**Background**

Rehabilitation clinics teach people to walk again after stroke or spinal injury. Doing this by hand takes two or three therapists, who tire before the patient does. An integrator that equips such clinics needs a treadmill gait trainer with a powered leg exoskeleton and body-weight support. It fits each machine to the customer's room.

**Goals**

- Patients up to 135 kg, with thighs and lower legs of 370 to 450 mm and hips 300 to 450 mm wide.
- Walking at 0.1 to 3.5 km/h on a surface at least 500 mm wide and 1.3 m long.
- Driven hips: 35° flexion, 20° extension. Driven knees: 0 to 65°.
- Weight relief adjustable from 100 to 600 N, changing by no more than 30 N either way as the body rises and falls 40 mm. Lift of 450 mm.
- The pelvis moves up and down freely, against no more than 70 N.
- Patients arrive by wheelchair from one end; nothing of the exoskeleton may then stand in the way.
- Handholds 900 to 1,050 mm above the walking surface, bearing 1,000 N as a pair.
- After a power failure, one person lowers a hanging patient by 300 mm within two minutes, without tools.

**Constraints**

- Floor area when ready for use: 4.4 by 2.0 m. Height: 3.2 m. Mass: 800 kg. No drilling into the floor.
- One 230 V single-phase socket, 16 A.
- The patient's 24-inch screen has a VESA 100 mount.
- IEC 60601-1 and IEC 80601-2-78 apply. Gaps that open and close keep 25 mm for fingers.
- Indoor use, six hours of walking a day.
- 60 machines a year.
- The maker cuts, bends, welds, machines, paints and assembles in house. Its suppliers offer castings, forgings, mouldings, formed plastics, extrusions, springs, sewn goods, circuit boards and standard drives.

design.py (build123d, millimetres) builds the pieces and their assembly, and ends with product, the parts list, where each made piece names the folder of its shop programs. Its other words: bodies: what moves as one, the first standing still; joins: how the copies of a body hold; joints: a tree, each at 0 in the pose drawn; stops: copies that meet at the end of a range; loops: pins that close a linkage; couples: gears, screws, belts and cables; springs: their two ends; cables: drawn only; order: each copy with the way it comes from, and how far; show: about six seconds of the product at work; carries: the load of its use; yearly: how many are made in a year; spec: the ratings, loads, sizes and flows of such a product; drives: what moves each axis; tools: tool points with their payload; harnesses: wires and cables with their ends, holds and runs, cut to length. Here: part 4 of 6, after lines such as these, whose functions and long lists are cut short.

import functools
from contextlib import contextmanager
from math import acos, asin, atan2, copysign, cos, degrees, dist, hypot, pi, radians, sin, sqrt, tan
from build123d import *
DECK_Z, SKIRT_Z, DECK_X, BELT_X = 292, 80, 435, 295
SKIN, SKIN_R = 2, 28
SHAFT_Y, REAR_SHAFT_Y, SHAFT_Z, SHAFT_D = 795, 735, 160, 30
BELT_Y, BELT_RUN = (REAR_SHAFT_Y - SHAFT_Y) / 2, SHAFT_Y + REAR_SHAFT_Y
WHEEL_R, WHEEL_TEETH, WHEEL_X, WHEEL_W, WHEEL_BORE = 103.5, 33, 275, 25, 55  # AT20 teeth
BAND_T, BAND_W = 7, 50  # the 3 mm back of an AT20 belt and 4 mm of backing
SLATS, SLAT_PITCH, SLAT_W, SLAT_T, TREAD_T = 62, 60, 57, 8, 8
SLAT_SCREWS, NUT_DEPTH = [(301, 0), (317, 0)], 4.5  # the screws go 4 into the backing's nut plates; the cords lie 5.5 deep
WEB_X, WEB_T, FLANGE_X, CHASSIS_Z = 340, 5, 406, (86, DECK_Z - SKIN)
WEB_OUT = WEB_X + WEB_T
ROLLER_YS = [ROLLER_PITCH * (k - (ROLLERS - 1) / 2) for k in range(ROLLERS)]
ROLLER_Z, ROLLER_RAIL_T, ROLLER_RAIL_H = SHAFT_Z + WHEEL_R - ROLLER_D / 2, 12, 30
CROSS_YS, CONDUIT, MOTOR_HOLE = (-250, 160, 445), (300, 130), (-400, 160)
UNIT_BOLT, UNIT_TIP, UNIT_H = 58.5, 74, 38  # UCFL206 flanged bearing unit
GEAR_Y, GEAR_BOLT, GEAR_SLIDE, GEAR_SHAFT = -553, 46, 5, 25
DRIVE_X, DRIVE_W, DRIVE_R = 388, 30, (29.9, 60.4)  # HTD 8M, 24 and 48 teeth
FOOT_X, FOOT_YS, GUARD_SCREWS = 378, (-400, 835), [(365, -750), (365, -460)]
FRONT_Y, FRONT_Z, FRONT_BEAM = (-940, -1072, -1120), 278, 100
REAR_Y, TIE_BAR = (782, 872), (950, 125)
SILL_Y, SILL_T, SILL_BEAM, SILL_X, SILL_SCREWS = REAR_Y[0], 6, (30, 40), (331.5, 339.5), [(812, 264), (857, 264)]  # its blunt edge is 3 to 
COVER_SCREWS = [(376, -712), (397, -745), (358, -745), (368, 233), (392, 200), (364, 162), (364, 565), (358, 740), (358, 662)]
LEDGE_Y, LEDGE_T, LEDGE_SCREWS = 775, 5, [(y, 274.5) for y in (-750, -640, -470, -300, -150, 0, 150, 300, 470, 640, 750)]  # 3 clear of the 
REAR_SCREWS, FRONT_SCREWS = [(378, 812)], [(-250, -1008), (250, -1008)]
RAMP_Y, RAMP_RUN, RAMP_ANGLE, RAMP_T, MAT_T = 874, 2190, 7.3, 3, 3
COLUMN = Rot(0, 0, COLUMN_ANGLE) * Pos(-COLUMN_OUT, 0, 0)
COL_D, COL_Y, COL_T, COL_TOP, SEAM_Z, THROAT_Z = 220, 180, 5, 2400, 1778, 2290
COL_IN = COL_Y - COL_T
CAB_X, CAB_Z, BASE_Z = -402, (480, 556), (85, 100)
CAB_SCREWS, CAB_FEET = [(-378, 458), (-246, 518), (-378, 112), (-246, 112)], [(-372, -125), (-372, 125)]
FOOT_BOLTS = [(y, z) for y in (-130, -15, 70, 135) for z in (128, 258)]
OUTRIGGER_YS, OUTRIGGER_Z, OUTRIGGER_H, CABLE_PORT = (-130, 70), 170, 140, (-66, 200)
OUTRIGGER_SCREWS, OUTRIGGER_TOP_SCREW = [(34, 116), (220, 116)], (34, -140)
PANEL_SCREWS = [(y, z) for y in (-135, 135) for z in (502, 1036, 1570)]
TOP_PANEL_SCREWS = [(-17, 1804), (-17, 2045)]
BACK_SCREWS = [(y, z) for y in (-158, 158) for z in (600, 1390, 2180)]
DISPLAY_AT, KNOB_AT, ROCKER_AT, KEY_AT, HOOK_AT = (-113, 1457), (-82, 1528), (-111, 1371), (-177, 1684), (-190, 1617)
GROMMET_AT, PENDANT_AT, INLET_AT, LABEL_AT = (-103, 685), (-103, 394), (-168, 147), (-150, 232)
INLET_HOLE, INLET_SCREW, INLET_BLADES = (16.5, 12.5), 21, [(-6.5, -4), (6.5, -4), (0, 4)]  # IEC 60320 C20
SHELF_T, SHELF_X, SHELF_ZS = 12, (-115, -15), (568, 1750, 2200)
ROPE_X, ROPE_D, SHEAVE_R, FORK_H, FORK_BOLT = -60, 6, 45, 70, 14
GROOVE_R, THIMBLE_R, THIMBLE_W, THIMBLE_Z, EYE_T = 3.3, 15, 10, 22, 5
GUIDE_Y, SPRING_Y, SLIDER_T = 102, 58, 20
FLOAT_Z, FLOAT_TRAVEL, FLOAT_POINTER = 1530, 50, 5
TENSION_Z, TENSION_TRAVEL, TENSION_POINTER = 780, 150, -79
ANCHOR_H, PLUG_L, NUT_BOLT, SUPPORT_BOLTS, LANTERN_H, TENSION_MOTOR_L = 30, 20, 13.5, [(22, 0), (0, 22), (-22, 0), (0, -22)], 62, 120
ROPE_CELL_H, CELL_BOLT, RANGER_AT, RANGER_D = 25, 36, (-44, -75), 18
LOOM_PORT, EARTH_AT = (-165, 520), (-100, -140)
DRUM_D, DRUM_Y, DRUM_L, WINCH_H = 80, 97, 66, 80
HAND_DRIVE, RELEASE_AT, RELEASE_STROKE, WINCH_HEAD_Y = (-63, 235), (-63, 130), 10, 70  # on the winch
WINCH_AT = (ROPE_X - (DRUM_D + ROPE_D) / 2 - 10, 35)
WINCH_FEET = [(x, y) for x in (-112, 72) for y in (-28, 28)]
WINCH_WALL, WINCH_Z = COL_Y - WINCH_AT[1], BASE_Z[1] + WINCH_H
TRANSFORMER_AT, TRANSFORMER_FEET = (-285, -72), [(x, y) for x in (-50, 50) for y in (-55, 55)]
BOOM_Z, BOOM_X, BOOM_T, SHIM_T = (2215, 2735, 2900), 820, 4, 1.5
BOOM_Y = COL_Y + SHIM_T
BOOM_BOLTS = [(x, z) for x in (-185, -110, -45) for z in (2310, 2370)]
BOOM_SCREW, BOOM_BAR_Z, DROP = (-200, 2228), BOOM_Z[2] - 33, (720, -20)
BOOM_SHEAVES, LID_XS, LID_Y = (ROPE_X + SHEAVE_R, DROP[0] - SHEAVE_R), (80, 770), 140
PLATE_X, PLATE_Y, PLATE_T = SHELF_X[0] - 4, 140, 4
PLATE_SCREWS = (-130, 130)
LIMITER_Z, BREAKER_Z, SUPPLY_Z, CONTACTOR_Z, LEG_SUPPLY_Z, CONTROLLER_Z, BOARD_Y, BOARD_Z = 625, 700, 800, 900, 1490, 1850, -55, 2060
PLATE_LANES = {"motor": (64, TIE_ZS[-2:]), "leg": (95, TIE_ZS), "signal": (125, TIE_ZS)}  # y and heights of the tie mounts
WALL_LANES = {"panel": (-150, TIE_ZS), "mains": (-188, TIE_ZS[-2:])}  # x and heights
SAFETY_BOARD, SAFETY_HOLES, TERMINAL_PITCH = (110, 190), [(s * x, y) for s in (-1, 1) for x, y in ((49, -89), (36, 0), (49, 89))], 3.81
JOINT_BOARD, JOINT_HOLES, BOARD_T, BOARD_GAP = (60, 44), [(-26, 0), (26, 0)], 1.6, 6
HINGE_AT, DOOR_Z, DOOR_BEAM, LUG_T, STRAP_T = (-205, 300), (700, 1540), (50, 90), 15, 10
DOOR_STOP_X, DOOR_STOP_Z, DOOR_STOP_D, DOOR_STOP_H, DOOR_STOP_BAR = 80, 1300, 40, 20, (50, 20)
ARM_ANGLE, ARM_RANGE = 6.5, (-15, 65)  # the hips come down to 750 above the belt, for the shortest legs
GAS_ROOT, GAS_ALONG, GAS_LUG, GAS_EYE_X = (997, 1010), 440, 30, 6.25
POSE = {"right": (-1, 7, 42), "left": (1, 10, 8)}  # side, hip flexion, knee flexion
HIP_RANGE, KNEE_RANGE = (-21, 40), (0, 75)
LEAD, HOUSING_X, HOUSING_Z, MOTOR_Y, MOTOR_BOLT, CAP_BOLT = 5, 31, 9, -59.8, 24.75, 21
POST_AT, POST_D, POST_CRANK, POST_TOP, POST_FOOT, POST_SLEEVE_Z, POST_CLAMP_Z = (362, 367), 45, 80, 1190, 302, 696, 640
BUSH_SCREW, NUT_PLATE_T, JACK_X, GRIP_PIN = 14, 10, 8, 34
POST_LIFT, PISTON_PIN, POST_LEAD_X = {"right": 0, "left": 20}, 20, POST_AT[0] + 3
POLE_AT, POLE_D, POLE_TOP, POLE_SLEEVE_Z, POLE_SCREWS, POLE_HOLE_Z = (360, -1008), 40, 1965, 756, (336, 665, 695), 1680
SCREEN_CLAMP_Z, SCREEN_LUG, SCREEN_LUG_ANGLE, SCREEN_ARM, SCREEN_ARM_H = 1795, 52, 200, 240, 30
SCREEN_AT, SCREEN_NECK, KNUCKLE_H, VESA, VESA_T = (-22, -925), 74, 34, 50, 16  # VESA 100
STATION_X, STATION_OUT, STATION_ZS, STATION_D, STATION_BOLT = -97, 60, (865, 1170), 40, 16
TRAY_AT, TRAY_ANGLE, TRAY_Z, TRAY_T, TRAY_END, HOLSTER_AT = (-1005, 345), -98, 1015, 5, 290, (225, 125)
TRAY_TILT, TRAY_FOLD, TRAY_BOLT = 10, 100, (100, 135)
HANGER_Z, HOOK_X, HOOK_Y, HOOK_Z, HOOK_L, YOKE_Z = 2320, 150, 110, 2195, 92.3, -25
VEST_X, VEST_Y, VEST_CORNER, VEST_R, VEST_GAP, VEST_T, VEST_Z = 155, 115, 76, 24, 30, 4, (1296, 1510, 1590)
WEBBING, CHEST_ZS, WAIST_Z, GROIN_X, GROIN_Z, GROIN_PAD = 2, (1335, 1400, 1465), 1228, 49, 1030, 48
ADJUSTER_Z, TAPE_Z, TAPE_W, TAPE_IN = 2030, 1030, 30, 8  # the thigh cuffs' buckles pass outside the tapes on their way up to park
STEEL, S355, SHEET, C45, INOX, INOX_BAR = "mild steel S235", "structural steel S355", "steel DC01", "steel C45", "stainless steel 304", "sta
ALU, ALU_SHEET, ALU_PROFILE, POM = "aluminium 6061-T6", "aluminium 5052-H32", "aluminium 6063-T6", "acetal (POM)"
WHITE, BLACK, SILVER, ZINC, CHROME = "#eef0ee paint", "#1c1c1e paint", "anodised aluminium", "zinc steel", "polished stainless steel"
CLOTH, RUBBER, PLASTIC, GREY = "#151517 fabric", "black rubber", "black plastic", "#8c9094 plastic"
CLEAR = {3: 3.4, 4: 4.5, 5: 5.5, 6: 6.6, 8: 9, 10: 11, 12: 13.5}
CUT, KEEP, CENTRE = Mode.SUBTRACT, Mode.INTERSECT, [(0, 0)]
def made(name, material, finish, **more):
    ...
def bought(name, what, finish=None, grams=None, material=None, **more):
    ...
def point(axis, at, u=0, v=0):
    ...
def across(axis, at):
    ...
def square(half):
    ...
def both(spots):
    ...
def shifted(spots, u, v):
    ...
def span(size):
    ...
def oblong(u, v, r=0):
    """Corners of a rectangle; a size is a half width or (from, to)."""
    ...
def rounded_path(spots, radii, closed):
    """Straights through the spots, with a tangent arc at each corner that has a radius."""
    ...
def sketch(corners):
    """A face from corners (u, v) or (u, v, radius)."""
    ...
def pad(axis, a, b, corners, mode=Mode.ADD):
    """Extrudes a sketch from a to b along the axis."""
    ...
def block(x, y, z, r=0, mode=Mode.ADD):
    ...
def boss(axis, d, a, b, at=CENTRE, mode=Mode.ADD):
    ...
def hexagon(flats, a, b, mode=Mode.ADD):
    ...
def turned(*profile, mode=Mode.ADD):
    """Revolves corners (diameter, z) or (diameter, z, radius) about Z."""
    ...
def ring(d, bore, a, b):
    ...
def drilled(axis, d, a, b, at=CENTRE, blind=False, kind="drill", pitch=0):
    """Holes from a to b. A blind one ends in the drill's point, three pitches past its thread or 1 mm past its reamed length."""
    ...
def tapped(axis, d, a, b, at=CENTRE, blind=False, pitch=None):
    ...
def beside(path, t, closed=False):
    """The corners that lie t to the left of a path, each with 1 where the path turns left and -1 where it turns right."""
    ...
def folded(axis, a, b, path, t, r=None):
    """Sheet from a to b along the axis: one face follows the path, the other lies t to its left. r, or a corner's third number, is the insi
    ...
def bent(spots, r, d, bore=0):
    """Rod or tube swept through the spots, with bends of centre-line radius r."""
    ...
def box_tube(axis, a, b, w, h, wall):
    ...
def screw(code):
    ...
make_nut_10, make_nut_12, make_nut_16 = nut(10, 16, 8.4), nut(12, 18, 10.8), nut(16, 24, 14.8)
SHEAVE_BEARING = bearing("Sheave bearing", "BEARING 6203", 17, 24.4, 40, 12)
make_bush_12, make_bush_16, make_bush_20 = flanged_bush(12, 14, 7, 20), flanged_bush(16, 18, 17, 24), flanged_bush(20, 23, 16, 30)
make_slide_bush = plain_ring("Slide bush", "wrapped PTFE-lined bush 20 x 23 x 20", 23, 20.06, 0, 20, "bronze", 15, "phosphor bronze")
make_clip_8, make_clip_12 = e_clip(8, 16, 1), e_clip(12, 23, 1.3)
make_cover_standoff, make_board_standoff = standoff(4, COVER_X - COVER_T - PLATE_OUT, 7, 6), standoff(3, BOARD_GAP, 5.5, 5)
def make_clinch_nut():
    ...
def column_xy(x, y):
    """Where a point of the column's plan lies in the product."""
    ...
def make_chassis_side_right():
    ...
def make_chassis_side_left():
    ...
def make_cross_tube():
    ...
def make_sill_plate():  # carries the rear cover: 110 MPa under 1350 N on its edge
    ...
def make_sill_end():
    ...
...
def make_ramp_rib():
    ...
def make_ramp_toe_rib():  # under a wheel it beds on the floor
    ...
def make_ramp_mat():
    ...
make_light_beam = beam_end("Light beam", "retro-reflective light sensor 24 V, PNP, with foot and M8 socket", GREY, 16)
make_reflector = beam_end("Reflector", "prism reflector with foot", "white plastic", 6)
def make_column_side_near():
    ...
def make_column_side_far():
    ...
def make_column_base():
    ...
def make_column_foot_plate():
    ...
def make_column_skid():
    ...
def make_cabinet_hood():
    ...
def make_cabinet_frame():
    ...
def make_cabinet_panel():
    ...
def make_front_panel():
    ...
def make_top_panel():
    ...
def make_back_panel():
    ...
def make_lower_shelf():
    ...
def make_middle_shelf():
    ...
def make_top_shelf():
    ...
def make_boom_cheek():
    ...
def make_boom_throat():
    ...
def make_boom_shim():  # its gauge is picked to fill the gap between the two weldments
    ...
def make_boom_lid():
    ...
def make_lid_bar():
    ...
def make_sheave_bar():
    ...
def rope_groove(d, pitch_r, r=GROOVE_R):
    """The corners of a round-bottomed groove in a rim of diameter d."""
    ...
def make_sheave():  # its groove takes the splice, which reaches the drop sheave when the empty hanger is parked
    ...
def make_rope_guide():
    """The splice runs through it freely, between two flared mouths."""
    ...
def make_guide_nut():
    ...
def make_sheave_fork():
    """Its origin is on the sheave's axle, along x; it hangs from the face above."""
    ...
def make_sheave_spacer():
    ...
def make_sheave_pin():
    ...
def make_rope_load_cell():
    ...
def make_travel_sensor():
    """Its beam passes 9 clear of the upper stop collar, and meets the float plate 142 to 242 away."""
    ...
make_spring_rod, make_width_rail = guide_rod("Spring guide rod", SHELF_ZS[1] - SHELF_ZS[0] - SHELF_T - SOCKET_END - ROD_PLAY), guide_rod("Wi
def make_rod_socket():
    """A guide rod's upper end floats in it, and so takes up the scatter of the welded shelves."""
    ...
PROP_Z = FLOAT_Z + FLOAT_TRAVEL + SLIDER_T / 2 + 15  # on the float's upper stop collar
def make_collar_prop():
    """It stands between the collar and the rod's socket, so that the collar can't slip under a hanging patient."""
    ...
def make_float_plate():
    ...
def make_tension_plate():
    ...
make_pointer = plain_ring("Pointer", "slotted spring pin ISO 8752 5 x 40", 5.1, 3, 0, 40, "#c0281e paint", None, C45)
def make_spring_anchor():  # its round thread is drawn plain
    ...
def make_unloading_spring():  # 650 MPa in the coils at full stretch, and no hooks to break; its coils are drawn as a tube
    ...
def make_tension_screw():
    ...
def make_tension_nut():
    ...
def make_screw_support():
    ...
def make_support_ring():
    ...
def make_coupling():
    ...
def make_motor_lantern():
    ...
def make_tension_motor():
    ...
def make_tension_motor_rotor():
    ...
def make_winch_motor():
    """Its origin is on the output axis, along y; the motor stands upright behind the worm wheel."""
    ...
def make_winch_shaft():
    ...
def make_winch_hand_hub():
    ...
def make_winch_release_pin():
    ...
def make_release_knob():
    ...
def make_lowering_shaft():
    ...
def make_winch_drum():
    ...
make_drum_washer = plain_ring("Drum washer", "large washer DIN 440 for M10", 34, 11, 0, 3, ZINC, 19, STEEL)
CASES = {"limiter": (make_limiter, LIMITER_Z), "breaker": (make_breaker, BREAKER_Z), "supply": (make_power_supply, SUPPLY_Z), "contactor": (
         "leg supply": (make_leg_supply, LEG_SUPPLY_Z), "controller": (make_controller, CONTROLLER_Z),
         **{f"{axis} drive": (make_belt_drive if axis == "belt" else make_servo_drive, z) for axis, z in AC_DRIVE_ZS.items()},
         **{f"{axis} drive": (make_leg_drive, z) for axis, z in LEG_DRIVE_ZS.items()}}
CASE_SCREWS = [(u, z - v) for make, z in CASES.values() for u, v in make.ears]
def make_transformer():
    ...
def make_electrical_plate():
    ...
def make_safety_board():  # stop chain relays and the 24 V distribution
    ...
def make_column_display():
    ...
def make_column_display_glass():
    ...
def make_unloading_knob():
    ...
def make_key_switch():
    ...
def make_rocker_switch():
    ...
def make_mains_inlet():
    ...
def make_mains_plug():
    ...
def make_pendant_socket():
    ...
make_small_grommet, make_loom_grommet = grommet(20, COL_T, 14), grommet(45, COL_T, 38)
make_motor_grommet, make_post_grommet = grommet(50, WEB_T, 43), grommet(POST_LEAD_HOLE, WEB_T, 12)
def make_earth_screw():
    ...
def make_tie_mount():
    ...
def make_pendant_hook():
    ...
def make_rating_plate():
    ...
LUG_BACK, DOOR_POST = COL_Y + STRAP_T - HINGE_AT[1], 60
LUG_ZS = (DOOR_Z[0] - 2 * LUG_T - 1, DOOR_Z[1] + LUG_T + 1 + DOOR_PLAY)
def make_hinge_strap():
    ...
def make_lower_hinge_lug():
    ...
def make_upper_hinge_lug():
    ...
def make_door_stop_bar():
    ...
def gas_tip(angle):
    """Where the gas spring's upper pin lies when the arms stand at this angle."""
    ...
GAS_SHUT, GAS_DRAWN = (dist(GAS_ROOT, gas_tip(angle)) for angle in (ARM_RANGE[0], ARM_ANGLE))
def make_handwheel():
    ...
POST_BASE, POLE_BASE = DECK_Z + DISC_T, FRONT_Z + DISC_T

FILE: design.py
@made("Screen pole", INOX, CHROME)
def make_screen_pole():
    with BuildPart() as p:
        ring(POLE_D, POLE_D - 5, 0, POLE_TOP - POLE_BASE)
        drilled("Y", 24, -POLE_D / 2, -10, [(0, POLE_HOLE_Z - POLE_BASE)])
        drilled("Y", 5, POLE_D / 2, 15, [(0, PISTON_PIN)])
    return p.part


@made("Pole clamp", ALU, SILVER)
def make_pole_clamp():
    with BuildPart() as p:
        pad("Z", 0, 36, [(-34, -29, 20), (20, -29, 30), (SCREEN_LUG + 20, -18, 16), (SCREEN_LUG + 20, 18, 16), (20, 29, 30), (-34, 29, 20)])
        boss("Z", POLE_D + 0.1, 0, 36, mode=CUT)
        tapped("Z", 10, 36, 0, [(SCREEN_LUG, 0)])
        tapped("X", 6, -34, -18, [(0, 18)])
    return p.part


@made("Screen arm", ALU, SILVER)
def make_screen_arm():
    with BuildPart() as p:
        block((-21, SCREEN_ARM + 21), 21, (0, SCREEN_ARM_H), 21)
        block((30, SCREEN_ARM - 30), 15, (0, SCREEN_ARM_H - 6), 9, CUT)
        boss("Z", 18, SCREEN_ARM_H - 11, SCREEN_ARM_H, mode=CUT)
        drilled("Z", CLEAR[10], SCREEN_ARM_H - 11, 0)
        tapped("Z", 10, SCREEN_ARM_H, 0, [(SCREEN_ARM, 0)])
    return p.part


@made("Pivot collar", POM, GREY)
def make_pivot_collar():
    with BuildPart() as p:
        ring(38, 10.2, 0, 10)
    return p.part


@made("Screen knuckle", ALU, SILVER)
def make_screen_knuckle():
    with BuildPart() as p:
        pad("Z", 0, KNUCKLE_H, [(-26, -26, 26), (26, -26, 26), (26, 14, 20), (17, 30, 10), (20, SCREEN_NECK), (-20, SCREEN_NECK), (-17, 30, 10), (-26, 14, 20)])
        boss("Z", 18, SCREEN_ARM_H - 11, KNUCKLE_H, mode=CUT)
        drilled("Z", CLEAR[10], SCREEN_ARM_H - 11, 0)
        tapped("Y", 6, SCREEN_NECK, SCREEN_NECK - 15, both([(10, 17)]), blind=True)
    return p.part


@made("Screen plate", ALU, SILVER)
def make_screen_plate():
    with BuildPart() as p:
        for half, high in ((58, 4), (42, 10), (28, VESA_T)):
            block(half, half, (0, high), 5)
        drilled("Z", CLEAR[4], 0, 4, square(VESA))  # VESA 100
        boss("Z", 11, 0, 7, both([(10, 0)]), CUT)
        drilled("Z", CLEAR[6], 7, VESA_T, both([(10, 0)]))
    return p.part


@bought("Knuckle cap", "domed chromed cover cap, 50 across, for an 18 mm hole", "chrome", material="ABS")
def make_knuckle_cap():
    with BuildPart() as p:
        turned((0, -4), (17, -4), (18.1, -3), (18.1, 0), (50, 0), (40, 11, 16), (0, 11))
    return p.part


@bought("Patient screen", "24 inch monitor 24 V 30 W, HDMI, VESA 100", "#3f423f plastic", 3600, "ABS")
def make_patient_screen():
    """Its origin is the middle of the VESA pattern on its back, which looks along +z."""
    with BuildPart() as p:
        block(272, 168, (-42, 0), 6)
        block((-175, 200), (-170, -88), (-22, 0), mode=CUT)
        block(264, 150, (-42, -41), mode=CUT)
        boss("Z", 9, -5, 0, [(-190, -98), (215, -98)], CUT)  # wells of the case's screws
        block(14, (-76, -71), (-4, 0), 1, CUT)  # slot for the desk stand's catch
        block((262, 282), (-168, -98), (-42, 0), 4)  # key pod
        tapped("Z", 4, 0, -10, square(VESA))
    return p.part


# ======== Therapist's station
STATION_AT = column_xy(STATION_X, -COL_Y - STATION_OUT)
TRAY = Pos(*TRAY_AT, TRAY_Z) * Rot(0, 0, TRAY_ANGLE)
TRAY_SLOPE = Pos(0, TRAY_FOLD, 0) * Rot(TRAY_TILT, 0, 0) * Pos(0, -TRAY_FOLD, 0)
TRAY_WAY = (TRAY * Pos(*TRAY_BOLT)).position - Vector(*STATION_AT, TRAY_Z)
TRAY_REACH = TRAY_WAY.length
TRAY_ARM = Pos(*STATION_AT, TRAY_Z - 40) * Rot(0, 0, degrees(atan2(TRAY_WAY.Y, TRAY_WAY.X)))
TRAY_BOLTS = [(TRAY_REACH - x, 0) for x in (0, 50)]


@made("Station bracket", ALU, SILVER)
def make_station_bracket():
    with BuildPart() as p:
        pad("Z", 0, 30, [(-28, STATION_OUT), (-28, -28, 28), (28, -28, 28), (28, STATION_OUT)])
        boss("Z", STATION_D + 0.1, 0, 30, mode=CUT)
        tapped("Y", 8, STATION_OUT, STATION_OUT - 18, both([(STATION_BOLT, 15)]), blind=True)
        tapped("Y", 6, -28, -18, [(0, 15)])
    return p.part


@made("Station post", ALU, SILVER)
def make_station_post():
    with BuildPart() as p:
        boss("Z", STATION_D, STATION_ZS[0], STATION_ZS[1] + 30)
    return p.part


@made("Tray arm", ALU, WHITE)
def make_tray_arm():
    with BuildPart() as p:
        pad("Z", 0, 40, [(-30, -30, 30), (40, -30, 40), (70, -15, 40), (TRAY_REACH + 20, -15, 12), (TRAY_REACH + 20, 15, 12), (70, 15, 40), (40, 30, 40), (-30, 30, 30)])
        boss("Z", STATION_D + 0.1, 0, 40, mode=CUT)
        tapped("Z", 6, 40, 24, TRAY_BOLTS, blind=True)
        tapped("Y", 8, 30, 18, [(0, 20)])
    return p.part


def tray_bolts():
    return [tuple((TRAY.inverse() * TRAY_ARM * Pos(*bolt)).position)[:2] for bolt in TRAY_BOLTS]


@made("Laptop tray", ALU_SHEET, WHITE)
def make_laptop_tray():
    """The therapist stands at its -y; the mouse lies to the right of the laptop."""
    with BuildPart() as p:
        lip = [tuple((TRAY_SLOPE * Pos(0, -125, z)).position)[1:] for z in (0, 30)]
        folded("X", -175, TRAY_END, [(125, 0), (TRAY_FOLD, 0), *lip], -TRAY_T, 7.5)
        pad("Z", 0, TRAY_T, [(-60, 125), (160, 125), (130, 172, 15), (0, 172, 15)])
        drilled("Z", CLEAR[6], TRAY_T, 0, tray_bolts())
        tapped("Z", 4, TRAY_T, 0, shifted(both([(25, -12)]), *HOLSTER_AT))
    return p.part


@made("Pendant holster", ALU_SHEET, WHITE)
def make_pendant_holster():
    with BuildPart() as p:
        folded("X", -36, 36, [(-24, 0), (4, 0), (4, -105), (62, -105), (62, -65)], 2, 2.5)
        drilled("Z", CLEAR[4], 2, 0, both([(25, -12)]))
        block(10, (23, 80), (-106, -60), 10, CUT)  # the cord lifts out through this slot
    return p.part


@bought("Hand pendant", "hand control 24 V with up and down buttons and coiled cord", "#e6ebe8 plastic", 220, "ABS")
def make_hand_pendant():
    with BuildPart() as p:
        block(36, 26.9, (0, 145), 8)
        fillet(p.faces().filter_by(Axis.Z).edges(), 4)
        boss("X", 20, 36, 38, [(0, 85), (0, 115)])
    return p.part


LAPTOP = "14 inch laptop, 24 V 60 W, Ethernet"
LAPTOP_LID = Pos(0, 108, 22) * Rot(-32, 0, 0)


@bought("Laptop", LAPTOP, "#4b4e52 plastic", 1700, "ABS")
def make_laptop():
    with BuildPart() as p:
        block(165, 112, (4, 22), 8)
        boss("Z", 14, 0, 4, [(x, y) for x in span(145) for y in span(92)])
        with Locations(Pos(0, 32, 22)), GridLocations(21, 21, 14, 5):
            Box(17, 17, 3)
        block(48, (-98, -38), (21.5, 22), 3, CUT)
        add(LAPTOP_LID * Solid.extrude(across("Y", -4) * sketch(oblong(165, (-6, 226), 8)), (0, 8, 0)))
    return p.part


@bought("Laptop display", LAPTOP, "#a9adb5 plastic", material="glass")
def make_laptop_display():
    with BuildPart() as p:
        add(LAPTOP_LID * Solid.extrude(across("Y", -4) * sketch(oblong(153, (24, 208))), (0, -0.5, 0)))
    return p.part


@bought("Mouse", "wireless mouse", PLASTIC, 80, "ABS")
def make_mouse():
    with BuildPart() as p:
        block(30, 52, (0, 32), 26)
        fillet(p.faces().sort_by(Axis.Z)[-1].edges(), 20)
    return p.part


# ======== Hanger and harness, about the rope
@made("Hanger bar", INOX, BLACK)
def make_hanger_bar():
    with BuildPart() as p:
        box_tube("X", 2.5 - HOOK_X, HOOK_X - 2.5, 30, 50, 3)
        drilled("Z", 4, -25, -22)  # vent
    return p.part


@made("Hanger yoke", INOX, CHROME)
def make_hanger_yoke():
    with BuildPart() as p:
        pad("X", -2.5, 2.5, [(0, 42, 120), (-HOOK_Y - 26, YOKE_Z + 22, 18), (-HOOK_Y - 26, YOKE_Z - 22, 18), (20 - HOOK_Y, YOKE_Z - 22, 20), (0, -32, 100),
                             (HOOK_Y - 20, YOKE_Z - 22, 20), (HOOK_Y + 26, YOKE_Z - 22, 18), (HOOK_Y + 26, YOKE_Z + 22, 18)])
        drilled("X", 26, 2.5, -2.5, both([(HOOK_Y, YOKE_Z)]))
    return p.part


@made("Hanger eye", INOX, CHROME)
def make_hanger_eye():
    with BuildPart() as p:
        pad("Y", -EYE_T / 2, EYE_T / 2, [(-30, 0), (30, 0), (18, THIMBLE_Z + 20, 16), (-18, THIMBLE_Z + 20, 16)])
        drilled("Y", 10.5, -EYE_T / 2, EYE_T / 2, [(0, THIMBLE_Z)])
    return p.part


@made("Rope thimble", INOX_BAR, "stainless steel")
def make_rope_thimble():  # the rope's spliced eye lies round it
    d, half = 2 * THIMBLE_R + ROPE_D + 2, THIMBLE_W / 2
    with BuildPart() as p:
        turned((10.2, -half), (d, -half), *rope_groove(d, THIMBLE_R), (d, half), (10.2, half))
    return p.part


@bought("Lock nut M10", "ISO7040 M10")
def make_lock_nut():
    with BuildPart() as p:
        hexagon(16, 0, 8.4)
        boss("Z", 14, 8.4, 11.4)
        boss("Z", 10, 0, 11.4, mode=CUT)
    return p.part


SNAP_HOOK = "steel carabiner EN 362, 100 long, 22 kN, with self-locking gate"
HOOK_TIP, HOOK_HEEL = (14, 0, HOOK_L - 5), (22, 0, 40)


@bought("Snap hook", SNAP_HOOK, "chrome", 75, INOX)
def make_snap_hook():
    """Its origin is in the middle of the straight that the strap goes round."""
    with BuildPart() as p:
        path = rounded_path([Vector(v) for v in (HOOK_HEEL, (22, 0, 0), (-22, 0, 0), (-22, 0, HOOK_L), (6, 0, HOOK_L), HOOK_TIP)], [0, 8, 8, 21, 15, 0], False)
        sweep(Plane(path @ 0, z_dir=path % 0) * Face(Wire.make_circle(4)), path)
    return p.part


@bought("Snap hook gate", SNAP_HOOK, "chrome", 10, INOX)
def make_snap_hook_gate():
    with BuildPart() as p:
        bent([HOOK_HEEL, (22, 0, HOOK_L - 10), HOOK_TIP], 10, 6)
    return p.part


VEST_FACET = (VEST_X - VEST_CORNER / 2, VEST_Y - VEST_CORNER / 2)
STRAP_OUT = (HOOK_X - VEST_FACET[0]) * sqrt(2)
STRAP_SLANT = [(0, VEST_Z[2] + 10), (STRAP_OUT + 4, HOOK_Z - 50)]


def vest_path(gap, r):
    """Round the trunk, from the left of the front opening to its right."""
    x, y, c = VEST_X, VEST_Y, VEST_CORNER
    left = [(gap, -y), (x - c, -y, r), (x, c - y, r), (x, y - c, r), (x - c, y, r)]
    return left + [(-u, *rest) for u, *rest in left[::-1]]


def vest_facets():
    """The four slanted panels, each with its y pointing outward."""
    return [Pos(sx * VEST_FACET[0], sy * VEST_FACET[1]) * Rot(0, 0, degrees(atan2(-sx, sy))) for sx, sy in square(1)]


@made("Harness vest", "fabric", CLOTH)
def make_harness_vest():
    low, high, peak = VEST_Z
    with BuildPart() as p:
        folded("Z", low, high, vest_path(VEST_GAP, VEST_R), VEST_T)
        for facet in vest_facets():
            add(facet * Solid.extrude(across("Y", 0) * sketch([(-42, high), (42, high), (26, peak, 15), (-26, peak, 15)]), (0, -VEST_T, 0)))
    return p.part


@made("Harness belt", "fabric", "#2b2b2e fabric")
def make_harness_belt():
    with BuildPart() as p:
        path = vest_path(1, VEST_R + VEST_T + WEBBING)  # over the upright straps
        folded("Z", -19, 19, [(u, v, *c[2:]) for c, (u, v, _) in zip(path, beside(path, -WEBBING))], -WEBBING)
    return p.part


@made("Shoulder strap", "fabric", CLOTH)
def make_shoulder_strap():
    y, z = STRAP_OUT, HOOK_Z
    with BuildPart() as p:
        folded("X", -22, 22, [(0, VEST_Z[0]), *STRAP_SLANT, (y + 4, z + 4, 4), (y - 4, z + 4, 4), (y - 4, z - 4, 4), (y + 3.9, z - 18), (y + 3.9, z - 46)], -WEBBING)
        pad("Y", -10, y + 10, [(-22, 0), (22, 0), (22, z - 150), (12, z - 55), (12, z + 10), (-12, z + 10), (-12, z - 55), (-22, z - 150)], KEEP)
    return p.part


@made("Groin strap", "fabric", CLOTH)
def make_groin_strap():
    """It runs up the whole height of the vest, before and behind, and is bar-tacked to it and to all four belts."""
    with BuildPart() as p:
        folded("X", -19, 19, [(-VEST_Y, VEST_Z[1]), (-VEST_Y, GROIN_Z), (VEST_Y, GROIN_Z), (VEST_Y, VEST_Z[1])], -WEBBING, 90)
    return p.part


@made("Thigh tape", "fabric", CLOTH)
def make_thigh_tape():
    with BuildPart() as p:
        block(TAPE_W / 2, (0, WEBBING), (TAPE_Z, WAIST_Z + 19))
    return p.part


@made("Groin pad", "fabric", "#c9703f fabric")
def make_groin_pad():
    y = VEST_Y + WEBBING
    with BuildPart() as p:
        folded("X", -GROIN_PAD, GROIN_PAD, [(-y, WAIST_Z - 45), (-y, GROIN_Z - WEBBING), (0, GROIN_Z - WEBBING)], -VEST_T, 90 + WEBBING)
    return p.part


# ======== Putting it together: each copy's place, body, joins and step, in the order of assembly.
# Set screws, roller studs and all screws of the belt, the hoist and the legs get threadlocker.
WAYS = {"+X": (1, 0, 0), "-X": (-1, 0, 0), "+Y": (0, 1, 0), "-Y": (0, -1, 0), "+Z": (0, 0, 1), "-Z": (0, 0, -1)}
PLACES, BODIES, JOINS, ORDER = {}, {"frame": []}, [], []
JOINTS, STOPS, LOOPS, COUPLES, DRIVES, SPRINGS, FITTED = [], [], [], [], [], [], {}
BENCH = {"frame": Location(), "body": "frame", "steps": ORDER}


@contextmanager
def working(frame=Location(), body=None, steps=None):
    """What is put inside stands in this frame and belongs to this body."""
    before = dict(BENCH)
    BENCH.update(frame=before["frame"] * frame, body=body or before["body"], steps=before["steps"] if steps is None else steps)
    yield
    BENCH.update(before)


def spot(p=(0, 0, 0), frame=None):
    return [round(v, 4) for v in ((frame or BENCH["frame"]) * Pos(*p)).position]


def way(v, frame=None):
    frame = frame or BENCH["frame"]
    return [round(c, 7) for c in ((frame * Pos(*WAYS.get(v, v))).position - frame.position).normalized()]


def signed(side, axis):
    return ("+" if side > 0 else "-") + axis


def facing(out, at, u=0, v=0, turn=0):
    """The place on a face whose own z points out of it."""
    return Plane(point(out[1], at, u, v), x_dir=(0, 1, 0) if out[1] == "X" else (1, 0, 0), z_dir=WAYS[out]).location * Rot(0, 0, turn)


def step(names, come="+Z", travel=120, then=(), **how):
    """then: further straight moves on the way out, after the first."""
    if then:
        how["path"] = [tuple(Vector(WAYS.get(come, come)).normalized() * travel), *then]
    if "path" in how:
        how["path"] = [[c * hypot(*move) for c in way(move)] for move in how["path"]]
    elif not {"in_place", "along"} & set(how):
        how = {"from": way(come), "travel": travel, **how}
    BENCH["steps"].append({"put": list(names), **how})


@contextmanager
def group(name, come="+Z", frame=Location(), body=None, **how):
    """A sub-assembly that is built aside and then put in as one."""
    steps = []
    with working(frame, body, steps):
        yield
    BENCH["steps"].append({"group": name, "steps": steps})
    with working(frame):
        step(["@" + name], come, **how)


def copy(make, place=Location(), body=None, **joins):
    PLACES.setdefault(make.name, []).append(BENCH["frame"] * place)
    name = f"{make.name}-{len(PLACES[make.name])}"
    BODIES.setdefault(body or BENCH["body"], []).append(name)
    JOINS.extend([name, other, kind] for kind, others in joins.items() for other in ([others] if isinstance(others, str) else others))
    return name


def put(make, *places, come="+Z", body=None, travel=120, then=(), how=None, **joins):
    """Copies of one piece in one step; joins are named as weld=other, press=other and so on."""
    names = [copy(make, place, body, **joins) for place in places or [Location()]]
    step(names, come, travel, then, **how or {})
    return names if len(names) > 1 else names[0]


def fit(make, out, at, spots=CENTRE, turn=0, **more):
    """Copies that stand on a face and come in square to it."""
    return put(make, *[facing(out, at, u, v, turn) for u, v in spots], come=out, **more)


def screws(code, out, at, spots=CENTRE, **more):
    return fit(screw(code), out, at, spots, travel=int(code.split("x")[1]) + 12, **more)


def fit_bearing(rings, place, come, shaft=None, seat=None, inner_body=None, outer_body=None):
    inner = copy(rings[0], place, inner_body, press=shaft or [])
    outer = copy(rings[1], place, outer_body, press=seat or [])
    step([inner, outer], come)
    return inner, outer


def fit_pin(make, clip, grip, out="+X", at=(0, 0), turn=0, then=(), **more):
    """A clevis pin, centred on the frame, and its clip."""
    with working(facing(out, grip / 2 * WAYS[out]["XYZ".index(out[1])], *at, turn)):
        pin = put(make, then=then, **more)
        put(clip, Pos(0, 0, -grip - 0.225) * Rot(180, 0, 0), come="-X", snap=pin, **more)
    return pin


def joint(name, kind, on, moves, axis, at=(0, 0, 0), **more):
    JOINTS.append({"name": name, "type": kind, "on": on, "moves": moves, "at": spot(at), "axis": way(axis), **more})
    return JOINTS[-1]


def stops(moving, low, high):
    STOPS.extend({"joint": moving["name"], "at": at, "between": list(pair)} for at, pair in zip(moving["range"], (low, high)))


def drive(name, by, rated, peak, speed, brake=False):
    DRIVES.append({"joint": name, "by": by, "rated": rated, "peak": peak, "speed": speed, "brake": brake})


def fit_unit(fixed, moving, body, place=Location(), come="+Z", shift=Location(), **how):
    """The fixed and the moving part of one bought unit."""
    names = [copy(fixed, place), copy(moving, place * shift, body)]
    step(names, come, **how)
    return names


def fit_plunger(name, parts, place, stroke, engaged=True, **more):
    with working(place):
        body, pin = fit_unit(*parts, name, shift=Pos(0, 0, 0 if engaged else stroke))
        joint(name, "slide", BENCH["body"], name, "+Z", range=[0, stroke] if engaged else [-stroke, 0], holds_by=[pin, body], **more)
    return pin


def fit_mount(name, on, out, at, spot, turn=0, **more):
    """A tie mount; the cable runs along its x."""
    FITTED[name] = fit(make_tie_mount, out, at, [spot], turn, glue=on, **more)


def place_of(name):
    kind, _, number = name.rpartition("-")
    return PLACES[kind][int(number) - 1]


def copies(make):
    return [place * make() for place in PLACES[make.name]]


JACK_Y = REAR_SHAFT_Y - UNIT_TIP - 24


def build_chassis():
    """MIG fillet welds throughout."""
    with group("chassis"):
        right = put(make_chassis_side_right)
        put(make_roller_rail, Pos(ROLLER_RAIL_T / 2 - WEB_X, BELT_Y, ROLLER_Z), come="+X", weld=right)
        tubes = put(make_cross_tube, *[Pos(0, y, SHAFT_Z) for y in CROSS_YS], come="+X", weld=right)
        left = put(make_chassis_side_left, come="+X", weld=tubes)
        put(make_roller_rail, Pos(WEB_X - ROLLER_RAIL_T / 2, BELT_Y, ROLLER_Z), come="-X", weld=left)
        for make, at in ((make_cable_conduit, CONDUIT), (make_tie_bar, TIE_BAR)):
            fit(make, "+X", 0, [at], travel=900, weld=[right, left])
        beam = put(make_front_beam, Pos(0, POLE_AT[1], FRONT_Z - SKIN - FRONT_BEAM / 2), weld=[right, left])
        put(make_pole_nut_plate, Pos(*POLE_AT, FRONT_Z - SKIN - 5), come="+X", weld=beam)
        for side, channel in ((-1, right), (1, left)):
            fit(make_nut_16, "+Z", CHASSIS_Z[0] + WEB_T, [(side * FOOT_X, y) for y in FOOT_YS], travel=20, weld=channel)
            out, turn, under = signed(side, "X"), Rot(0, 0, 90 - 90 * side), CHASSIS_Z[1] - WEB_T
            plate = put(make_post_nut_plate, Pos(side * POST_AT[0], POST_AT[1], under) * turn, come=out, weld=channel)
            put(make_post_gusset, Pos(side * WEB_OUT, POST_AT[1] + 16, under - NUT_PLATE_T) * turn, come=out, weld=[channel, plate])
            put(make_jack_lug, facing("-Y", JACK_Y + 12, side * (WEB_OUT + JACK_X), SHAFT_Z) * turn, come=out, weld=channel)
        with working(COLUMN):
            beams = [put(make, Pos(0, y, OUTRIGGER_Z), come="-X", weld=right) for make, y in zip((make_long_outrigger_beam, make_short_outrigger_beam), OUTRIGGER_YS)]
            put(make_outrigger_flange, come="-X", weld=beams)
            fit(make_cover_post, "-Y", OUTRIGGER_YS[0] - 25, OUTRIGGER_SCREWS, weld=beams[0])
            fit(make_cover_pillar, "+Z", OUTRIGGER_Z + OUTRIGGER_H / 2, [OUTRIGGER_TOP_SCREW], weld=beams[0])
        fit_feet(CHASSIS_Z[0], [(x, y) for x in span(FOOT_X) for y in FOOT_YS])


def fit_feet(under, spots):
    for x, y in spots:
        with group(f"foot at {x}, {y}", "-Z", Pos(x, y)):
            put(make_levelling_foot)
            fit(make_nut_16, "+Z", under - 14.8)


def build_shaft(name, y):
    """The shaft slides in from the left through both wheels, which are locked with their teeth in line."""
    with working(Pos(0, y, SHAFT_Z), name):
        wheels, bushes = [], []
        for side in (-1, 1):
            out = signed(side, "X")
            with group(f"{name} wheel {out}", travel=260):
                wheels.append(fit(make_belt_wheel, out, side * WHEEL_X, turn=90 * side))
                bushes.append(fit(make_locking_bush, out, side * WHEEL_X, press=wheels[-1]))  # its screws wedge it tight
        shaft = put(make_wheel_shaft, come="+X", travel=820, clamp=bushes)
        with working(body="frame"):
            for side in (-1, 1):
                out, bolts = signed(side, "X"), [(u, 0) for u in span(UNIT_BOLT)]
                fit_unit(make_bearing_unit, make_unit_ring, name, facing(out, side * WEB_OUT, turn=90 - 90 * side), out)
                screws("ISO4026 M6x6", "+Z", SHAFT_D / 2 + 6, [(side * (WEB_OUT + UNIT_H - 5), 0)], body=name)
                screws("ISO4762 M12x30", out, side * (WEB_OUT + 13), bolts)
                fit(make_nut_12, signed(-side, "X"), side * WEB_X, bolts, travel=14)
        joint(name, "hinge", "frame", name, "-X")
    return shaft, wheels


def build_treadmill():
    with group("treadmill"):
        build_chassis()
        for name, at in (("web low", (-80, 185)), ("web high", (-50, 245)), ("web front", (-650, 245))):
            fit_mount(name, "Chassis side right-1", "-X", -WEB_OUT, at)
        fit_mount("web left", "Chassis side left-1", "+X", WEB_OUT, (200, 200), 90)
        fit_mount("cross tube", "Cross tube-1", "-Y", CROSS_YS[0] - 40, (-60, SHAFT_Z), travel=20, then=[(0, 0, 200)])
        with working(COLUMN):
            fit_mount("outrigger", "Long outrigger beam-1", "+Y", OUTRIGGER_YS[0] + 25, (100, 180), travel=20, then=[(0, 0, 200)])
            fit_mount("short beam", "Short outrigger beam-1", "+Z", OUTRIGGER_Z + OUTRIGGER_H / 2, (45, OUTRIGGER_YS[1]), 90, travel=20, then=[(0, -100, 0), (0, 0, 200)])
        fit(make_motor_grommet, "-X", -WEB_OUT, [MOTOR_HOLE], snap="Chassis side right-1")
        for hand, (side, *_) in POSE.items():
            fit(make_post_grommet, "+Z", CHASSIS_Z[1], [(side * POST_LEAD_X, POST_AT[1])], snap=f"Chassis side {hand}-1")
        with working(facing("+X", WEB_X, GEAR_Y, SHAFT_Z)):
            motor = fit_unit(make_belt_motor, make_belt_motor_shaft, "belt motor", come="-Z")
            screws("ISO4762 M8x20", "+Z", WEB_T, square(GEAR_BOLT))
            with group("small drive pulley", frame=Pos(0, 0, DRIVE_X - WEB_X), body="belt motor"):
                small = put(make_small_pulley)
                fit(screw("ISO4026 M8x8"), "+Y", GEAR_SHAFT / 2 + 8, [(0, DRIVE_W / 2)])
            joint("belt motor", "hinge", "frame", "belt motor", "-Z")
        for side in (-1, 1):
            fit(make_track_roller, signed(-side, "X"), side * (WEB_X - ROLLER_RAIL_T), [(BELT_Y + y, ROLLER_Z) for y in ROLLER_YS], travel=20)
        (shaft, front), (_, rear) = build_shaft("belt", -SHAFT_Y), build_shaft("rear shaft", REAR_SHAFT_Y)
        with group("large drive pulley", frame=facing("+X", DRIVE_X, -SHAFT_Y, SHAFT_Z, 90), body="belt"):
            large = put(make_large_pulley)
            fit(make_locking_bush, "+Z", (DRIVE_W - WHEEL_W) / 2, press=large, clamp=shaft)
        belt = put(make_drive_belt, Pos(DRIVE_X, 0, SHAFT_Z), come="+X")
        put(make_belt_guard, Pos(0, 0, CHASSIS_Z[0]), come="-Z", travel=40)
        screws("ISO7380 M5x10", "-Z", CHASSIS_Z[0] - SKIN, GUARD_SCREWS)
        COUPLES.append({"follows": "belt motor", "drive": "belt", "between": [small, large], "belt": belt})
        with working(Pos(0, BELT_Y, SHAFT_Z)):
            belts = put(make_slat_belt, *[Rot(0, 0, turn) * Pos(WHEEL_X + BAND_W / 2, 0, 0) for turn in (180, 0)], how={"in_place": "threaded"})
            for place in slat_places():
                with working(place):
                    slat = put(make_slat, how={"path": [(0, 0, 0.5), (0, 0, 14)]})
                    put(make_tread, Pos(0, 0, SLAT_T), travel=12, glue=slat)
                    screws("ISO7380 M5x12", "+Z", SLAT_T, both(SLAT_SCREWS))
        # The jack screws set 1700 N in each belt, at which the lower run sags 21 of its 33 mm; the rear bearing units are then bolted tight
        for side in (-1, 1):
            screws("ISO4026 M8x30", "-Y", REAR_SHAFT_Y - UNIT_TIP - 30, [(side * (WEB_OUT + JACK_X), SHAFT_Z)], then=[(0, 0, 60), (0, 170, 0), (side * 120, 0, 0)])
        with group("sill"):
            beam = put(make_sill_beam, Pos(0, REAR_Y[1] - SILL_BEAM[0] / 2, CHASSIS_Z[1] - SILL_T - SILL_BEAM[1] / 2))
            ends = [put(make_sill_end, Pos(side * sum(SILL_X) / 2, 0, 0), come=signed(side, "X"), weld=beam) for side in (-1, 1)]
            put(make_sill_plate, Pos(0, 0, CHASSIS_Z[1]), weld=[beam, *ends])
        for side in (-1, 1):
            screws("ISO4762 M8x12", signed(side, "X"), side * WEB_OUT, SILL_SCREWS)
            put(make_deck_ledge, Pos(side * WEB_X, 0, CHASSIS_Z[1]) * Rot(0, 0, 90 - 90 * side))
            screws("ISO4762 M6x16", signed(side, "X"), side * WEB_OUT, LEDGE_SCREWS, then=[(side * 60, 0, 0), (0, 0, 100)])
        COUPLES.append({"follows": "rear shaft", "drive": "belt", "between": [rear[1], front[1]], "belt": belts[1]})
        drive("belt", motor, 137, 340, 562, True)  # 16:1 at 90%; 3.5 km/h takes 530 degrees a second, and the brake stops it within 100 mm

def fit_sheave(name, on):
    """A sheave in its fork, built aside; the frame is on its axle."""
    fork = put(make_sheave_fork)
    with group(f"{name} wheel", "-Z"):
        sheave = fit(make_sheave, "+X", 0, body=name)
        fit_bearing(SHEAVE_BEARING, facing("+X", -6), "+X", seat=sheave, outer_body=name)
        for side in (-1, 1):
            fit(make_sheave_spacer, signed(side, "X"), side * 6)
    fit_pin(make_sheave_pin, make_clip_12, 40)
    joint(name, "hinge", on, name, "+X")
    return fork


def build_column_shell():
    with group("column shell"):
        base = put(make_column_base)
        foot = put(make_column_foot_plate, come="+X", weld=base)
        near = put(make_column_side_near, come="-Y", weld=[base, foot])
        shelves = [put(make, Pos(0, 0, z), come="+Y", weld=near) for make, z in zip((make_lower_shelf, make_middle_shelf, make_top_shelf), SHELF_ZS)]
        far = put(make_column_side_far, come="+Y", weld=[base, foot, *shelves])
        put(make_column_skid, Pos(-85, 0, BASE_Z[0] - 40), come="-Z", weld=base)
        for side in (-1, 1):
            put(make_cabinet_frame, Pos(0, side * (COL_Y - SKIN - COL_T / 2), 0), come=signed(side, "Y"), weld=base)
        with working(Pos(*HINGE_AT)):
            strap = put(make_hinge_strap, Pos(0, LUG_BACK, 0), come="+Y", weld=far)
            for make, z in zip((make_lower_hinge_lug, make_upper_hinge_lug), LUG_ZS):
                put(make, Pos(0, 0, z), come="+Y", weld=strap)
            put(make_door_stop_bar, Pos(0, LUG_BACK, DOOR_STOP_Z), come="+Y", weld=strap)
    fit_feet(BASE_Z[0], CAB_FEET)


BY_THE_FRONT, BY_THE_BACK = [(300, 0, 0)], [(-400, 0, 0)]


def build_spring_unit():
    """The rope lifts the float plate against two springs; a ball screw moves their lower ends and so sets the unloading, 82 to 660 N beyond the hanger's own weight."""
    floor, half = SHELF_ZS[0] + SHELF_T, SLIDER_T / 2
    rods, anchors = [(0, y) for y in span(GUIDE_Y)], [(0, y) for y in span(SPRING_Y)]
    with working(Pos(ROPE_X, 0, 0)):
        with group("spring unit", "-X", travel=200):
            guides = fit(make_spring_rod, "+Z", floor, rods)
            collars = lambda z: [fit(make_rod_collar, "+Z", z, [at], travel=SHELF_ZS[1] + 10 - z, clamp=rod) for at, rod in zip(rods, guides)][0]
            for name, make, z, travel, pointer in (("tension", make_tension_plate, TENSION_Z, TENSION_TRAVEL, TENSION_POINTER),
                                                   ("float", make_float_plate, FLOAT_Z, FLOAT_TRAVEL, FLOAT_POINTER)):
                under = collars(z - travel - half - 15)
                with group(f"{name} plate", frame=Pos(0, 0, z), body=name, travel=SHELF_ZS[1] + 60 - z):
                    plate = put(make)
                    fit(make_slide_bush, "+Z", -half, rods, press=plate)
                    fit(make_pointer, "+X", 20, [(pointer, 0)], press=plate)
                    slide = joint(name, "slide", "frame", name, "+Z", range=list(span(travel)))
                    if name == "float":
                        with group("float sheave", "-Z", Pos(0, 0, half + FORK_H) * Rot(180, 0, 0)):
                            fit_sheave("float sheave", "float")
                        screws("ISO4762 M8x35", "-Z", -half, [(0, y) for y in span(FORK_BOLT)])
                stops(slide, (plate, under), (plate, collars(z + travel + half)))
            fit(make_collar_prop, "+Z", PROP_Z, rods, travel=SHELF_ZS[1] - PROP_Z)
            fit(make_rod_socket, "+Z", SHELF_ZS[1], rods)
        screws("ISO4762 M8x25", "-Z", SHELF_ZS[0], rods, then=BY_THE_FRONT)
        screws("ISO7380 M10x25", "+Z", SHELF_ZS[1] + SHELF_T, rods)
        fit_unit(make_screw_support, make_support_ring, "tension screw", Pos(0, 0, floor))
        screws("ISO4762 M4x25", "+Z", floor + 15, SUPPORT_BOLTS)
        with working(body="tension"):
            ball_nut, ball_screw = fit_unit(make_tension_nut, make_tension_screw, "tension screw", Pos(0, 0, TENSION_Z + half), shift=Pos(0, 0, floor + 15 - TENSION_Z - half),
                                            travel=260, then=BY_THE_FRONT)
            screws("ISO4762 M5x20", "+Z", TENSION_Z + half + 10, square(NUT_BOLT), then=[(0, 0, 190), *BY_THE_FRONT])
        face = SHELF_ZS[0] - LANTERN_H
        coupling = put(make_coupling, Pos(0, 0, face + 14), come="-Z", body="tension screw", clamp=ball_screw)
        put(make_motor_lantern, Pos(0, 0, face), come="-Z")
        motor = fit_unit(make_tension_motor, make_tension_motor_rotor, "tension screw", Pos(0, 0, face) * Rot(180, 0, 0), "-Z", travel=40, then=BY_THE_FRONT)
        JOINS.append([coupling, motor[1], "clamp"])
        screws("ISO4762 M5x80", "+Z", floor, square(MOTOR_BOLT), then=[(0, 0, 12), *BY_THE_FRONT])
        for at in anchors:
            with group(f"spring at {at[1]}", "+X", Pos(*at)):  # fitted slack, with the tension plate run up
                spring = put(make_unloading_spring, Pos(0, 0, TENSION_Z + half + ANCHOR_H))
                put(make_spring_anchor, facing("+Z", TENSION_Z + half), come="-Z", body="tension")
                put(make_spring_anchor, facing("-Z", FLOAT_Z - half), body="float")
            screws("ISO4762 M8x35", "-Z", TENSION_Z - half, [at], body="tension", then=BY_THE_FRONT)
            screws("ISO4762 M8x35", "+Z", FLOAT_Z + half, [at], body="float", then=BY_THE_FRONT)
            SPRINGS.append({"copy": spring, "from": ["tension", spot((*at, TENSION_Z + half + ANCHOR_H))], "to": ["float", spot((*at, FLOAT_Z - half - ANCHOR_H))]})
        joint("tension screw", "hinge", "frame", "tension screw", "+Z", (0, 0, floor))
        COUPLES.append({"follows": "tension screw", "drive": "tension", "ratio": 360 / LEAD, "between": [ball_screw, ball_nut], "unit": True})
        drive("tension", motor, 1430, 4300, 250, True)


def fit_controls():
    near = "Column side near-1"
    for lane, (x, heights) in WALL_LANES.items():
        for z in heights:
            fit_mount(f"{lane} {z}", near, "+Y", -COL_IN, (x, z), 90, then=BY_THE_BACK)
    display, glass = fit_unit(make_column_display, make_column_display_glass, None, facing("-Y", -COL_Y, *DISPLAY_AT), "-Y")
    JOINS.extend([[display, near, "snap"], [glass, display, "glue"]])
    for make, at in ((make_unloading_knob, KNOB_AT), (make_key_switch, KEY_AT), (make_rocker_switch, ROCKER_AT), (make_small_grommet, GROMMET_AT),
                     (make_pendant_socket, PENDANT_AT)):
        fit(make, "-Y", -COL_Y, [at], snap=near)  # knob and key switch have ring nuts
    with working(facing("-Y", -COL_Y, *INLET_AT)):
        inlet = put(make_mains_inlet)
        screws("ISO7380 M3x8", "+Z", 3, both([(INLET_SCREW, 0)]))
        put(make_mains_plug, press=inlet)  # held by its contacts, and pulled by hand
    fit(make_loom_grommet, "+Y", COL_Y, [LOOM_PORT], snap="Column side far-1")
    fit(make_pendant_hook, "-Y", -COL_Y, [HOOK_AT], glue=near)
    fit(make_rating_plate, "-Y", -COL_Y, [LABEL_AT], glue=near)


def build_electrics():
    with group("electrical plate", "-X", Pos(PLATE_X, 0, 0), travel=140):
        plate = put(make_electrical_plate)
        for name, (make, z) in CASES.items():
            FITTED[name] = fit(make, "-X", 0, [(0, z)])
        screws("ISO4762 M4x8", "-X", -3, CASE_SCREWS)
        for lane, (y, heights) in PLATE_LANES.items():
            for z in heights:
                fit_mount(f"{lane} {z}", plate, "-X", 0, (y, z), 90)
        with working(facing("-X", 0, BOARD_Y, BOARD_Z)):
            fit(make_board_standoff, "+Z", 0, SAFETY_HOLES)
            fit(make_safety_board, "+Z", BOARD_GAP)
            screws("ISO4762 M3x6", "+Z", BOARD_GAP + BOARD_T, SAFETY_HOLES)
    screws("ISO4762 M5x12", "-X", PLATE_X, [(y, z + SHELF_T / 2) for y in PLATE_SCREWS for z in SHELF_ZS])


def build_boom():
    with group("boom", travel=220):
        throat = put(make_boom_throat)
        first = put(make_boom_cheek, Pos(0, -BOOM_Y - BOOM_T / 2, 0), come="-Y", weld=throat)
        bars = put(make_sheave_bar, *[Pos(x, 0, BOOM_BAR_Z) for x in BOOM_SHEAVES], come="+Y", weld=first)
        bars += put(make_lid_bar, *[Pos(x, 0, BOOM_Z[2] - SKIN) for x in LID_XS], come="+Y", weld=first)
        put(make_boom_cheek, Pos(0, BOOM_Y + BOOM_T / 2, 0), come="+Y", weld=[throat, *bars])
        with working(Pos(*DROP, BOOM_Z[1])):
            put(make_rope_guide, come="-Z")
            fit(make_guide_nut, "+Z", BOOM_T, travel=30, then=[(8, 0, 0), (0, 0, 170)])
        for name, x, inward in zip(("rear sheave", "drop sheave"), BOOM_SHEAVES, ("-Y", "+Y")):
            with working(Pos(x, DROP[1], BOOM_BAR_Z - FORK_H) * Rot(0, 0, 90)):
                with group(name, path=[tuple(200 * c for c in WAYS[inward]), (0, 0, 200)]):
                    fit_sheave(name, "frame")
                screws("ISO4762 M8x35", "+Z", FORK_H + 20, [(0, y) for y in span(FORK_BOLT)])
    for side in (-1, 1):
        put(make_boom_shim, Pos(0, side * (COL_Y + SHIM_T / 2), 0), come="-X", travel=COL_D + 10)
        screws("ISO7380 M10x25", signed(side, "Y"), side * (BOOM_Y + BOOM_T), BOOM_BOLTS)
        fit(make_nut_10, signed(-side, "Y"), side * COL_IN, BOOM_BOLTS, travel=20)
        screws("ISO7380 M5x14", signed(side, "Y"), side * (BOOM_Y + BOOM_T), [BOOM_SCREW])


HAND_HUB, RELEASE_PIN = facing("+Y", WINCH_HEAD_Y, *HAND_DRIVE, 180), facing("+Y", WINCH_HEAD_Y, *RELEASE_AT)


def fit_emergency_lowering():
    """Without power or tools: pulling the red knob cuts the hoist's drive, couples the handwheel to the worm, and only then lifts the motor's brake.

    The worm runs back under load, with 0.53 N m from 135 kg. The load-pressure brake between it and the wheel holds nine times that: the patient sinks
    5.4 mm for each turn that is cranked, and stands when the wheel is let go. The handle passes the knob at 40.
    """
    wall = WINCH_WALL - WINCH_HEAD_Y
    with working(HAND_HUB, "lowering wheel"):
        fit(make_bush_12, "+Z", wall, body="frame", press="Column side far-1")
        put(make_lowering_shaft)
        screws("ISO4026 M6x8", "+X", 13, [(0, 12)])
        fit(make_handwheel, "+Z", wall + 6)
        screws("ISO4026 M6x8", "+X", 13, [(0, wall + 14)])
        joint("lowering wheel", "hinge", "frame", "lowering wheel", "+Z")  # uncoupled, as drawn
    with working(RELEASE_PIN, "lowering release"):
        fit(make_release_knob, "+Z", 10)
        joint("lowering release", "slide", "frame", "lowering release", "+Z", range=[0, RELEASE_STROKE], holds_by=["Winch release pin-1", "Winch motor-1"])


def build_column():
    with working(COLUMN):
        with group("column", "-X", travel=200):
            build_column_shell()
        screws("ISO4762 M12x35", "-X", -15, FOOT_BOLTS)
        build_spring_unit()
        with working(Pos(ROPE_X, 2 * SHEAVE_R, SHELF_ZS[2])):
            with group("fixed sheave", "-Z", Pos(0, 0, -ROPE_CELL_H - FORK_H)):
                fit_sheave("fixed sheave", "frame")
                fit(make_rope_load_cell, "+Z", FORK_H)
                screws("ISO4762 M8x30", "+Z", FORK_H + ROPE_CELL_H - 10, [(0, y) for y in span(FORK_BOLT)])
            screws("ISO4762 M8x30", "+Z", SHELF_T, [(0, y) for y in span(CELL_BOLT)])
        fit(make_travel_sensor, "+Z", SHELF_ZS[1] + SHELF_T, [RANGER_AT])
        with working(Pos(*WINCH_AT, WINCH_Z)):
            with group("winch", path=[(0, 0, 5), (-420, 0, 0)]):
                FITTED["winch"] = [copy(make_winch_motor), copy(make_winch_shaft, body="winch")]
                step([*FITTED["winch"], copy(make_winch_hand_hub, HAND_HUB, "lowering wheel"), copy(make_winch_release_pin, RELEASE_PIN, "lowering release")])
                start = DRUM_Y - WINCH_AT[1]
                fit(make_winch_drum, "+Y", start, body="winch")
                fit(make_drum_washer, "+Y", start + DRUM_L, body="winch")
                screws("ISO7380 M10x20", "+Y", start + DRUM_L + 3, body="winch")
            screws("ISO4762 M8x25", "+Z", 12 - WINCH_H, WINCH_FEET[:2], then=BY_THE_BACK)
            screws("ISO4762 M8x25", "+Z", 12 - WINCH_H, WINCH_FEET[2:], then=[(0, 0, 180), *BY_THE_FRONT])
            joint("winch", "hinge", "frame", "winch", "-Y")
        FITTED["earth"] = fit(make_earth_screw, "+Z", BASE_Z[1], [EARTH_AT], travel=24, then=BY_THE_BACK)
        put(make_transformer, Pos(*TRANSFORMER_AT, BASE_Z[1]), travel=20, then=BY_THE_BACK)
        screws("ISO4762 M8x16", "+Z", BASE_Z[1] + 4, shifted(TRANSFORMER_FEET, *TRANSFORMER_AT))
        for z in STATION_ZS:
            put(make_station_bracket, Pos(STATION_X, -COL_Y - STATION_OUT, z), come="-Y")
            screws("ISO4762 M8x20", "+Y", -COL_IN, shifted(both([(STATION_BOLT, 15)]), STATION_X, z))
        fit_controls()
        build_electrics()
        build_boom()


def close_column():
    with working(COLUMN):
        with working(Pos(*WINCH_AT, WINCH_Z)):
            fit_emergency_lowering()
        with group("top panel", path=[(0, 0, -1), (50, 0, 0)]):
            panel = put(make_top_panel)
            for side in (-1, 1):
                fit(make_clinch_nut, signed(-side, "Y"), side * (COL_IN - SKIN), TOP_PANEL_SCREWS, press=panel)
        put(make_back_panel, Pos(-COL_D, 0, 0), come="-X")
        screws("ISO7380 M5x10", "-X", -COL_D, BACK_SCREWS)
        put(make_boom_lid, travel=600)
        screws("ISO7380 M5x10", "+Z", BOOM_Z[2], [(x, y) for x in LID_XS for y in span(LID_Y)])
        with group("cabinet", "-X", travel=220):
            hood = put(make_cabinet_hood)
            for side in (-1, 1):
                put(make_cabinet_panel, Pos(0, side * (COL_Y - SKIN / 2), 0), come=signed(side, "Y"), weld=hood)
        for side in (-1, 1):
            screws("ISO7380 M5x10", signed(side, "Y"), side * COL_Y, CAB_SCREWS)
            screws("ISO7380 M4x10", signed(side, "Y"), side * COL_Y, TOP_PANEL_SCREWS)


def cover_treadmill():
    put(make_side_cover_left, travel=230)
    for side, make, make_nose, make_beam in ((-1, make_side_cover_right, make_cover_nose_right, make_light_beam), (1, make_drive_cover, make_cover_nose_left, make_reflector)):
        with group(make.name, travel=230):
            cover = put(make)
            put(make_nose, Pos(side * DECK_X, -SHAFT_Y, SHAFT_Z), come="-Y", glue=cover)
        *plain, last = [(side * x, y) for x, y in COVER_SCREWS]
        screws("ISO7380 M5x10", "+Z", DECK_Z, plain)
        fit(make_beam, "+Z", DECK_Z, [last])
        screws("ISO7380 M5x10", "+Z", DECK_Z + 2, [last])
    with working(COLUMN):
        put(make_outrigger_cover, travel=230)
        screws("ISO7380 M5x10", "-Y", -COL_Y, OUTRIGGER_SCREWS)
        put(make_front_panel, come="+X", travel=30, then=[(0, 0, 10), (90, 0, 0)])
        screws("ISO7380 M5x10", "+X", 0, PANEL_SCREWS)
        screws("ISO7380 M5x10", "+Z", DECK_Z, [OUTRIGGER_TOP_SCREW])
    put(make_rear_cover, travel=230)
    screws("ISO7380 M5x10", "+Z", DECK_Z, both(REAR_SCREWS))
    with group("front cover", travel=230):
        cover = put(make_front_cover)
        for side in (-1, 1):
            put(make_front_cover_end, Pos(side * (DECK_X - SKIN / 2), 0, 0), come=signed(side, "X"), weld=cover)
    screws("ISO7380 M5x10", "+Z", FRONT_Z, FRONT_SCREWS)


def build_ramp():
    with group("ramp", travel=300), working(RAMP):
        ramp = put(make_ramp)
        put(make_ramp_rib, *[Pos(0, y, -RAMP_T - 20) for y in range(32, 1900, 186)], come="-Z", weld=ramp)
        put(make_ramp_toe_rib, Pos(0, 2045, -RAMP_T - 10), come="-Z", weld=ramp)
        put(make_ramp_mat, glue=ramp)
    for side in (-1, 1):
        screws("ISO7380 M10x20", signed(side, "X"), side * DECK_X, [TIE_BAR])


def legs_at(hip, knee):
    return {f"{hand} {name}": to - angle for hand, (_, *angles) in POSE.items() for name, to, angle in zip(("hip", "knee"), (hip, knee), angles)}


def rail_at(hand, lift):
    return {f"{hand} rail lever": 720, f"{hand} rail": lift - POST_LIFT[hand]} if lift != POST_LIFT[hand] else {}


RISE = [dist(GAS_ROOT, gas_tip(angle)) - GAS_DRAWN for angle in ARM_RANGE]  # at the gas spring; the pelvis goes 580
# The hoist's range holds with the float in the middle. Empty, the float takes in 100 more; with the patient hanging it gives out 100. So the
# harness is put on up to 400 below where it is drawn, and lifts to 100 above: 500. The limit switches lie 10 beyond, where the empty hanger's eye
# stays 30 under the rope guide.
HOIST, ROPE_A_DEGREE = [-200, 500], pi * (DRUM_D + ROPE_D) / 360
CLEARED = {"winch": round(HOIST[0] / ROPE_A_DEGREE), **legs_at(-3, KNEE_RANGE[1])}  # harness up, thighs behind the grips, slings off the belt
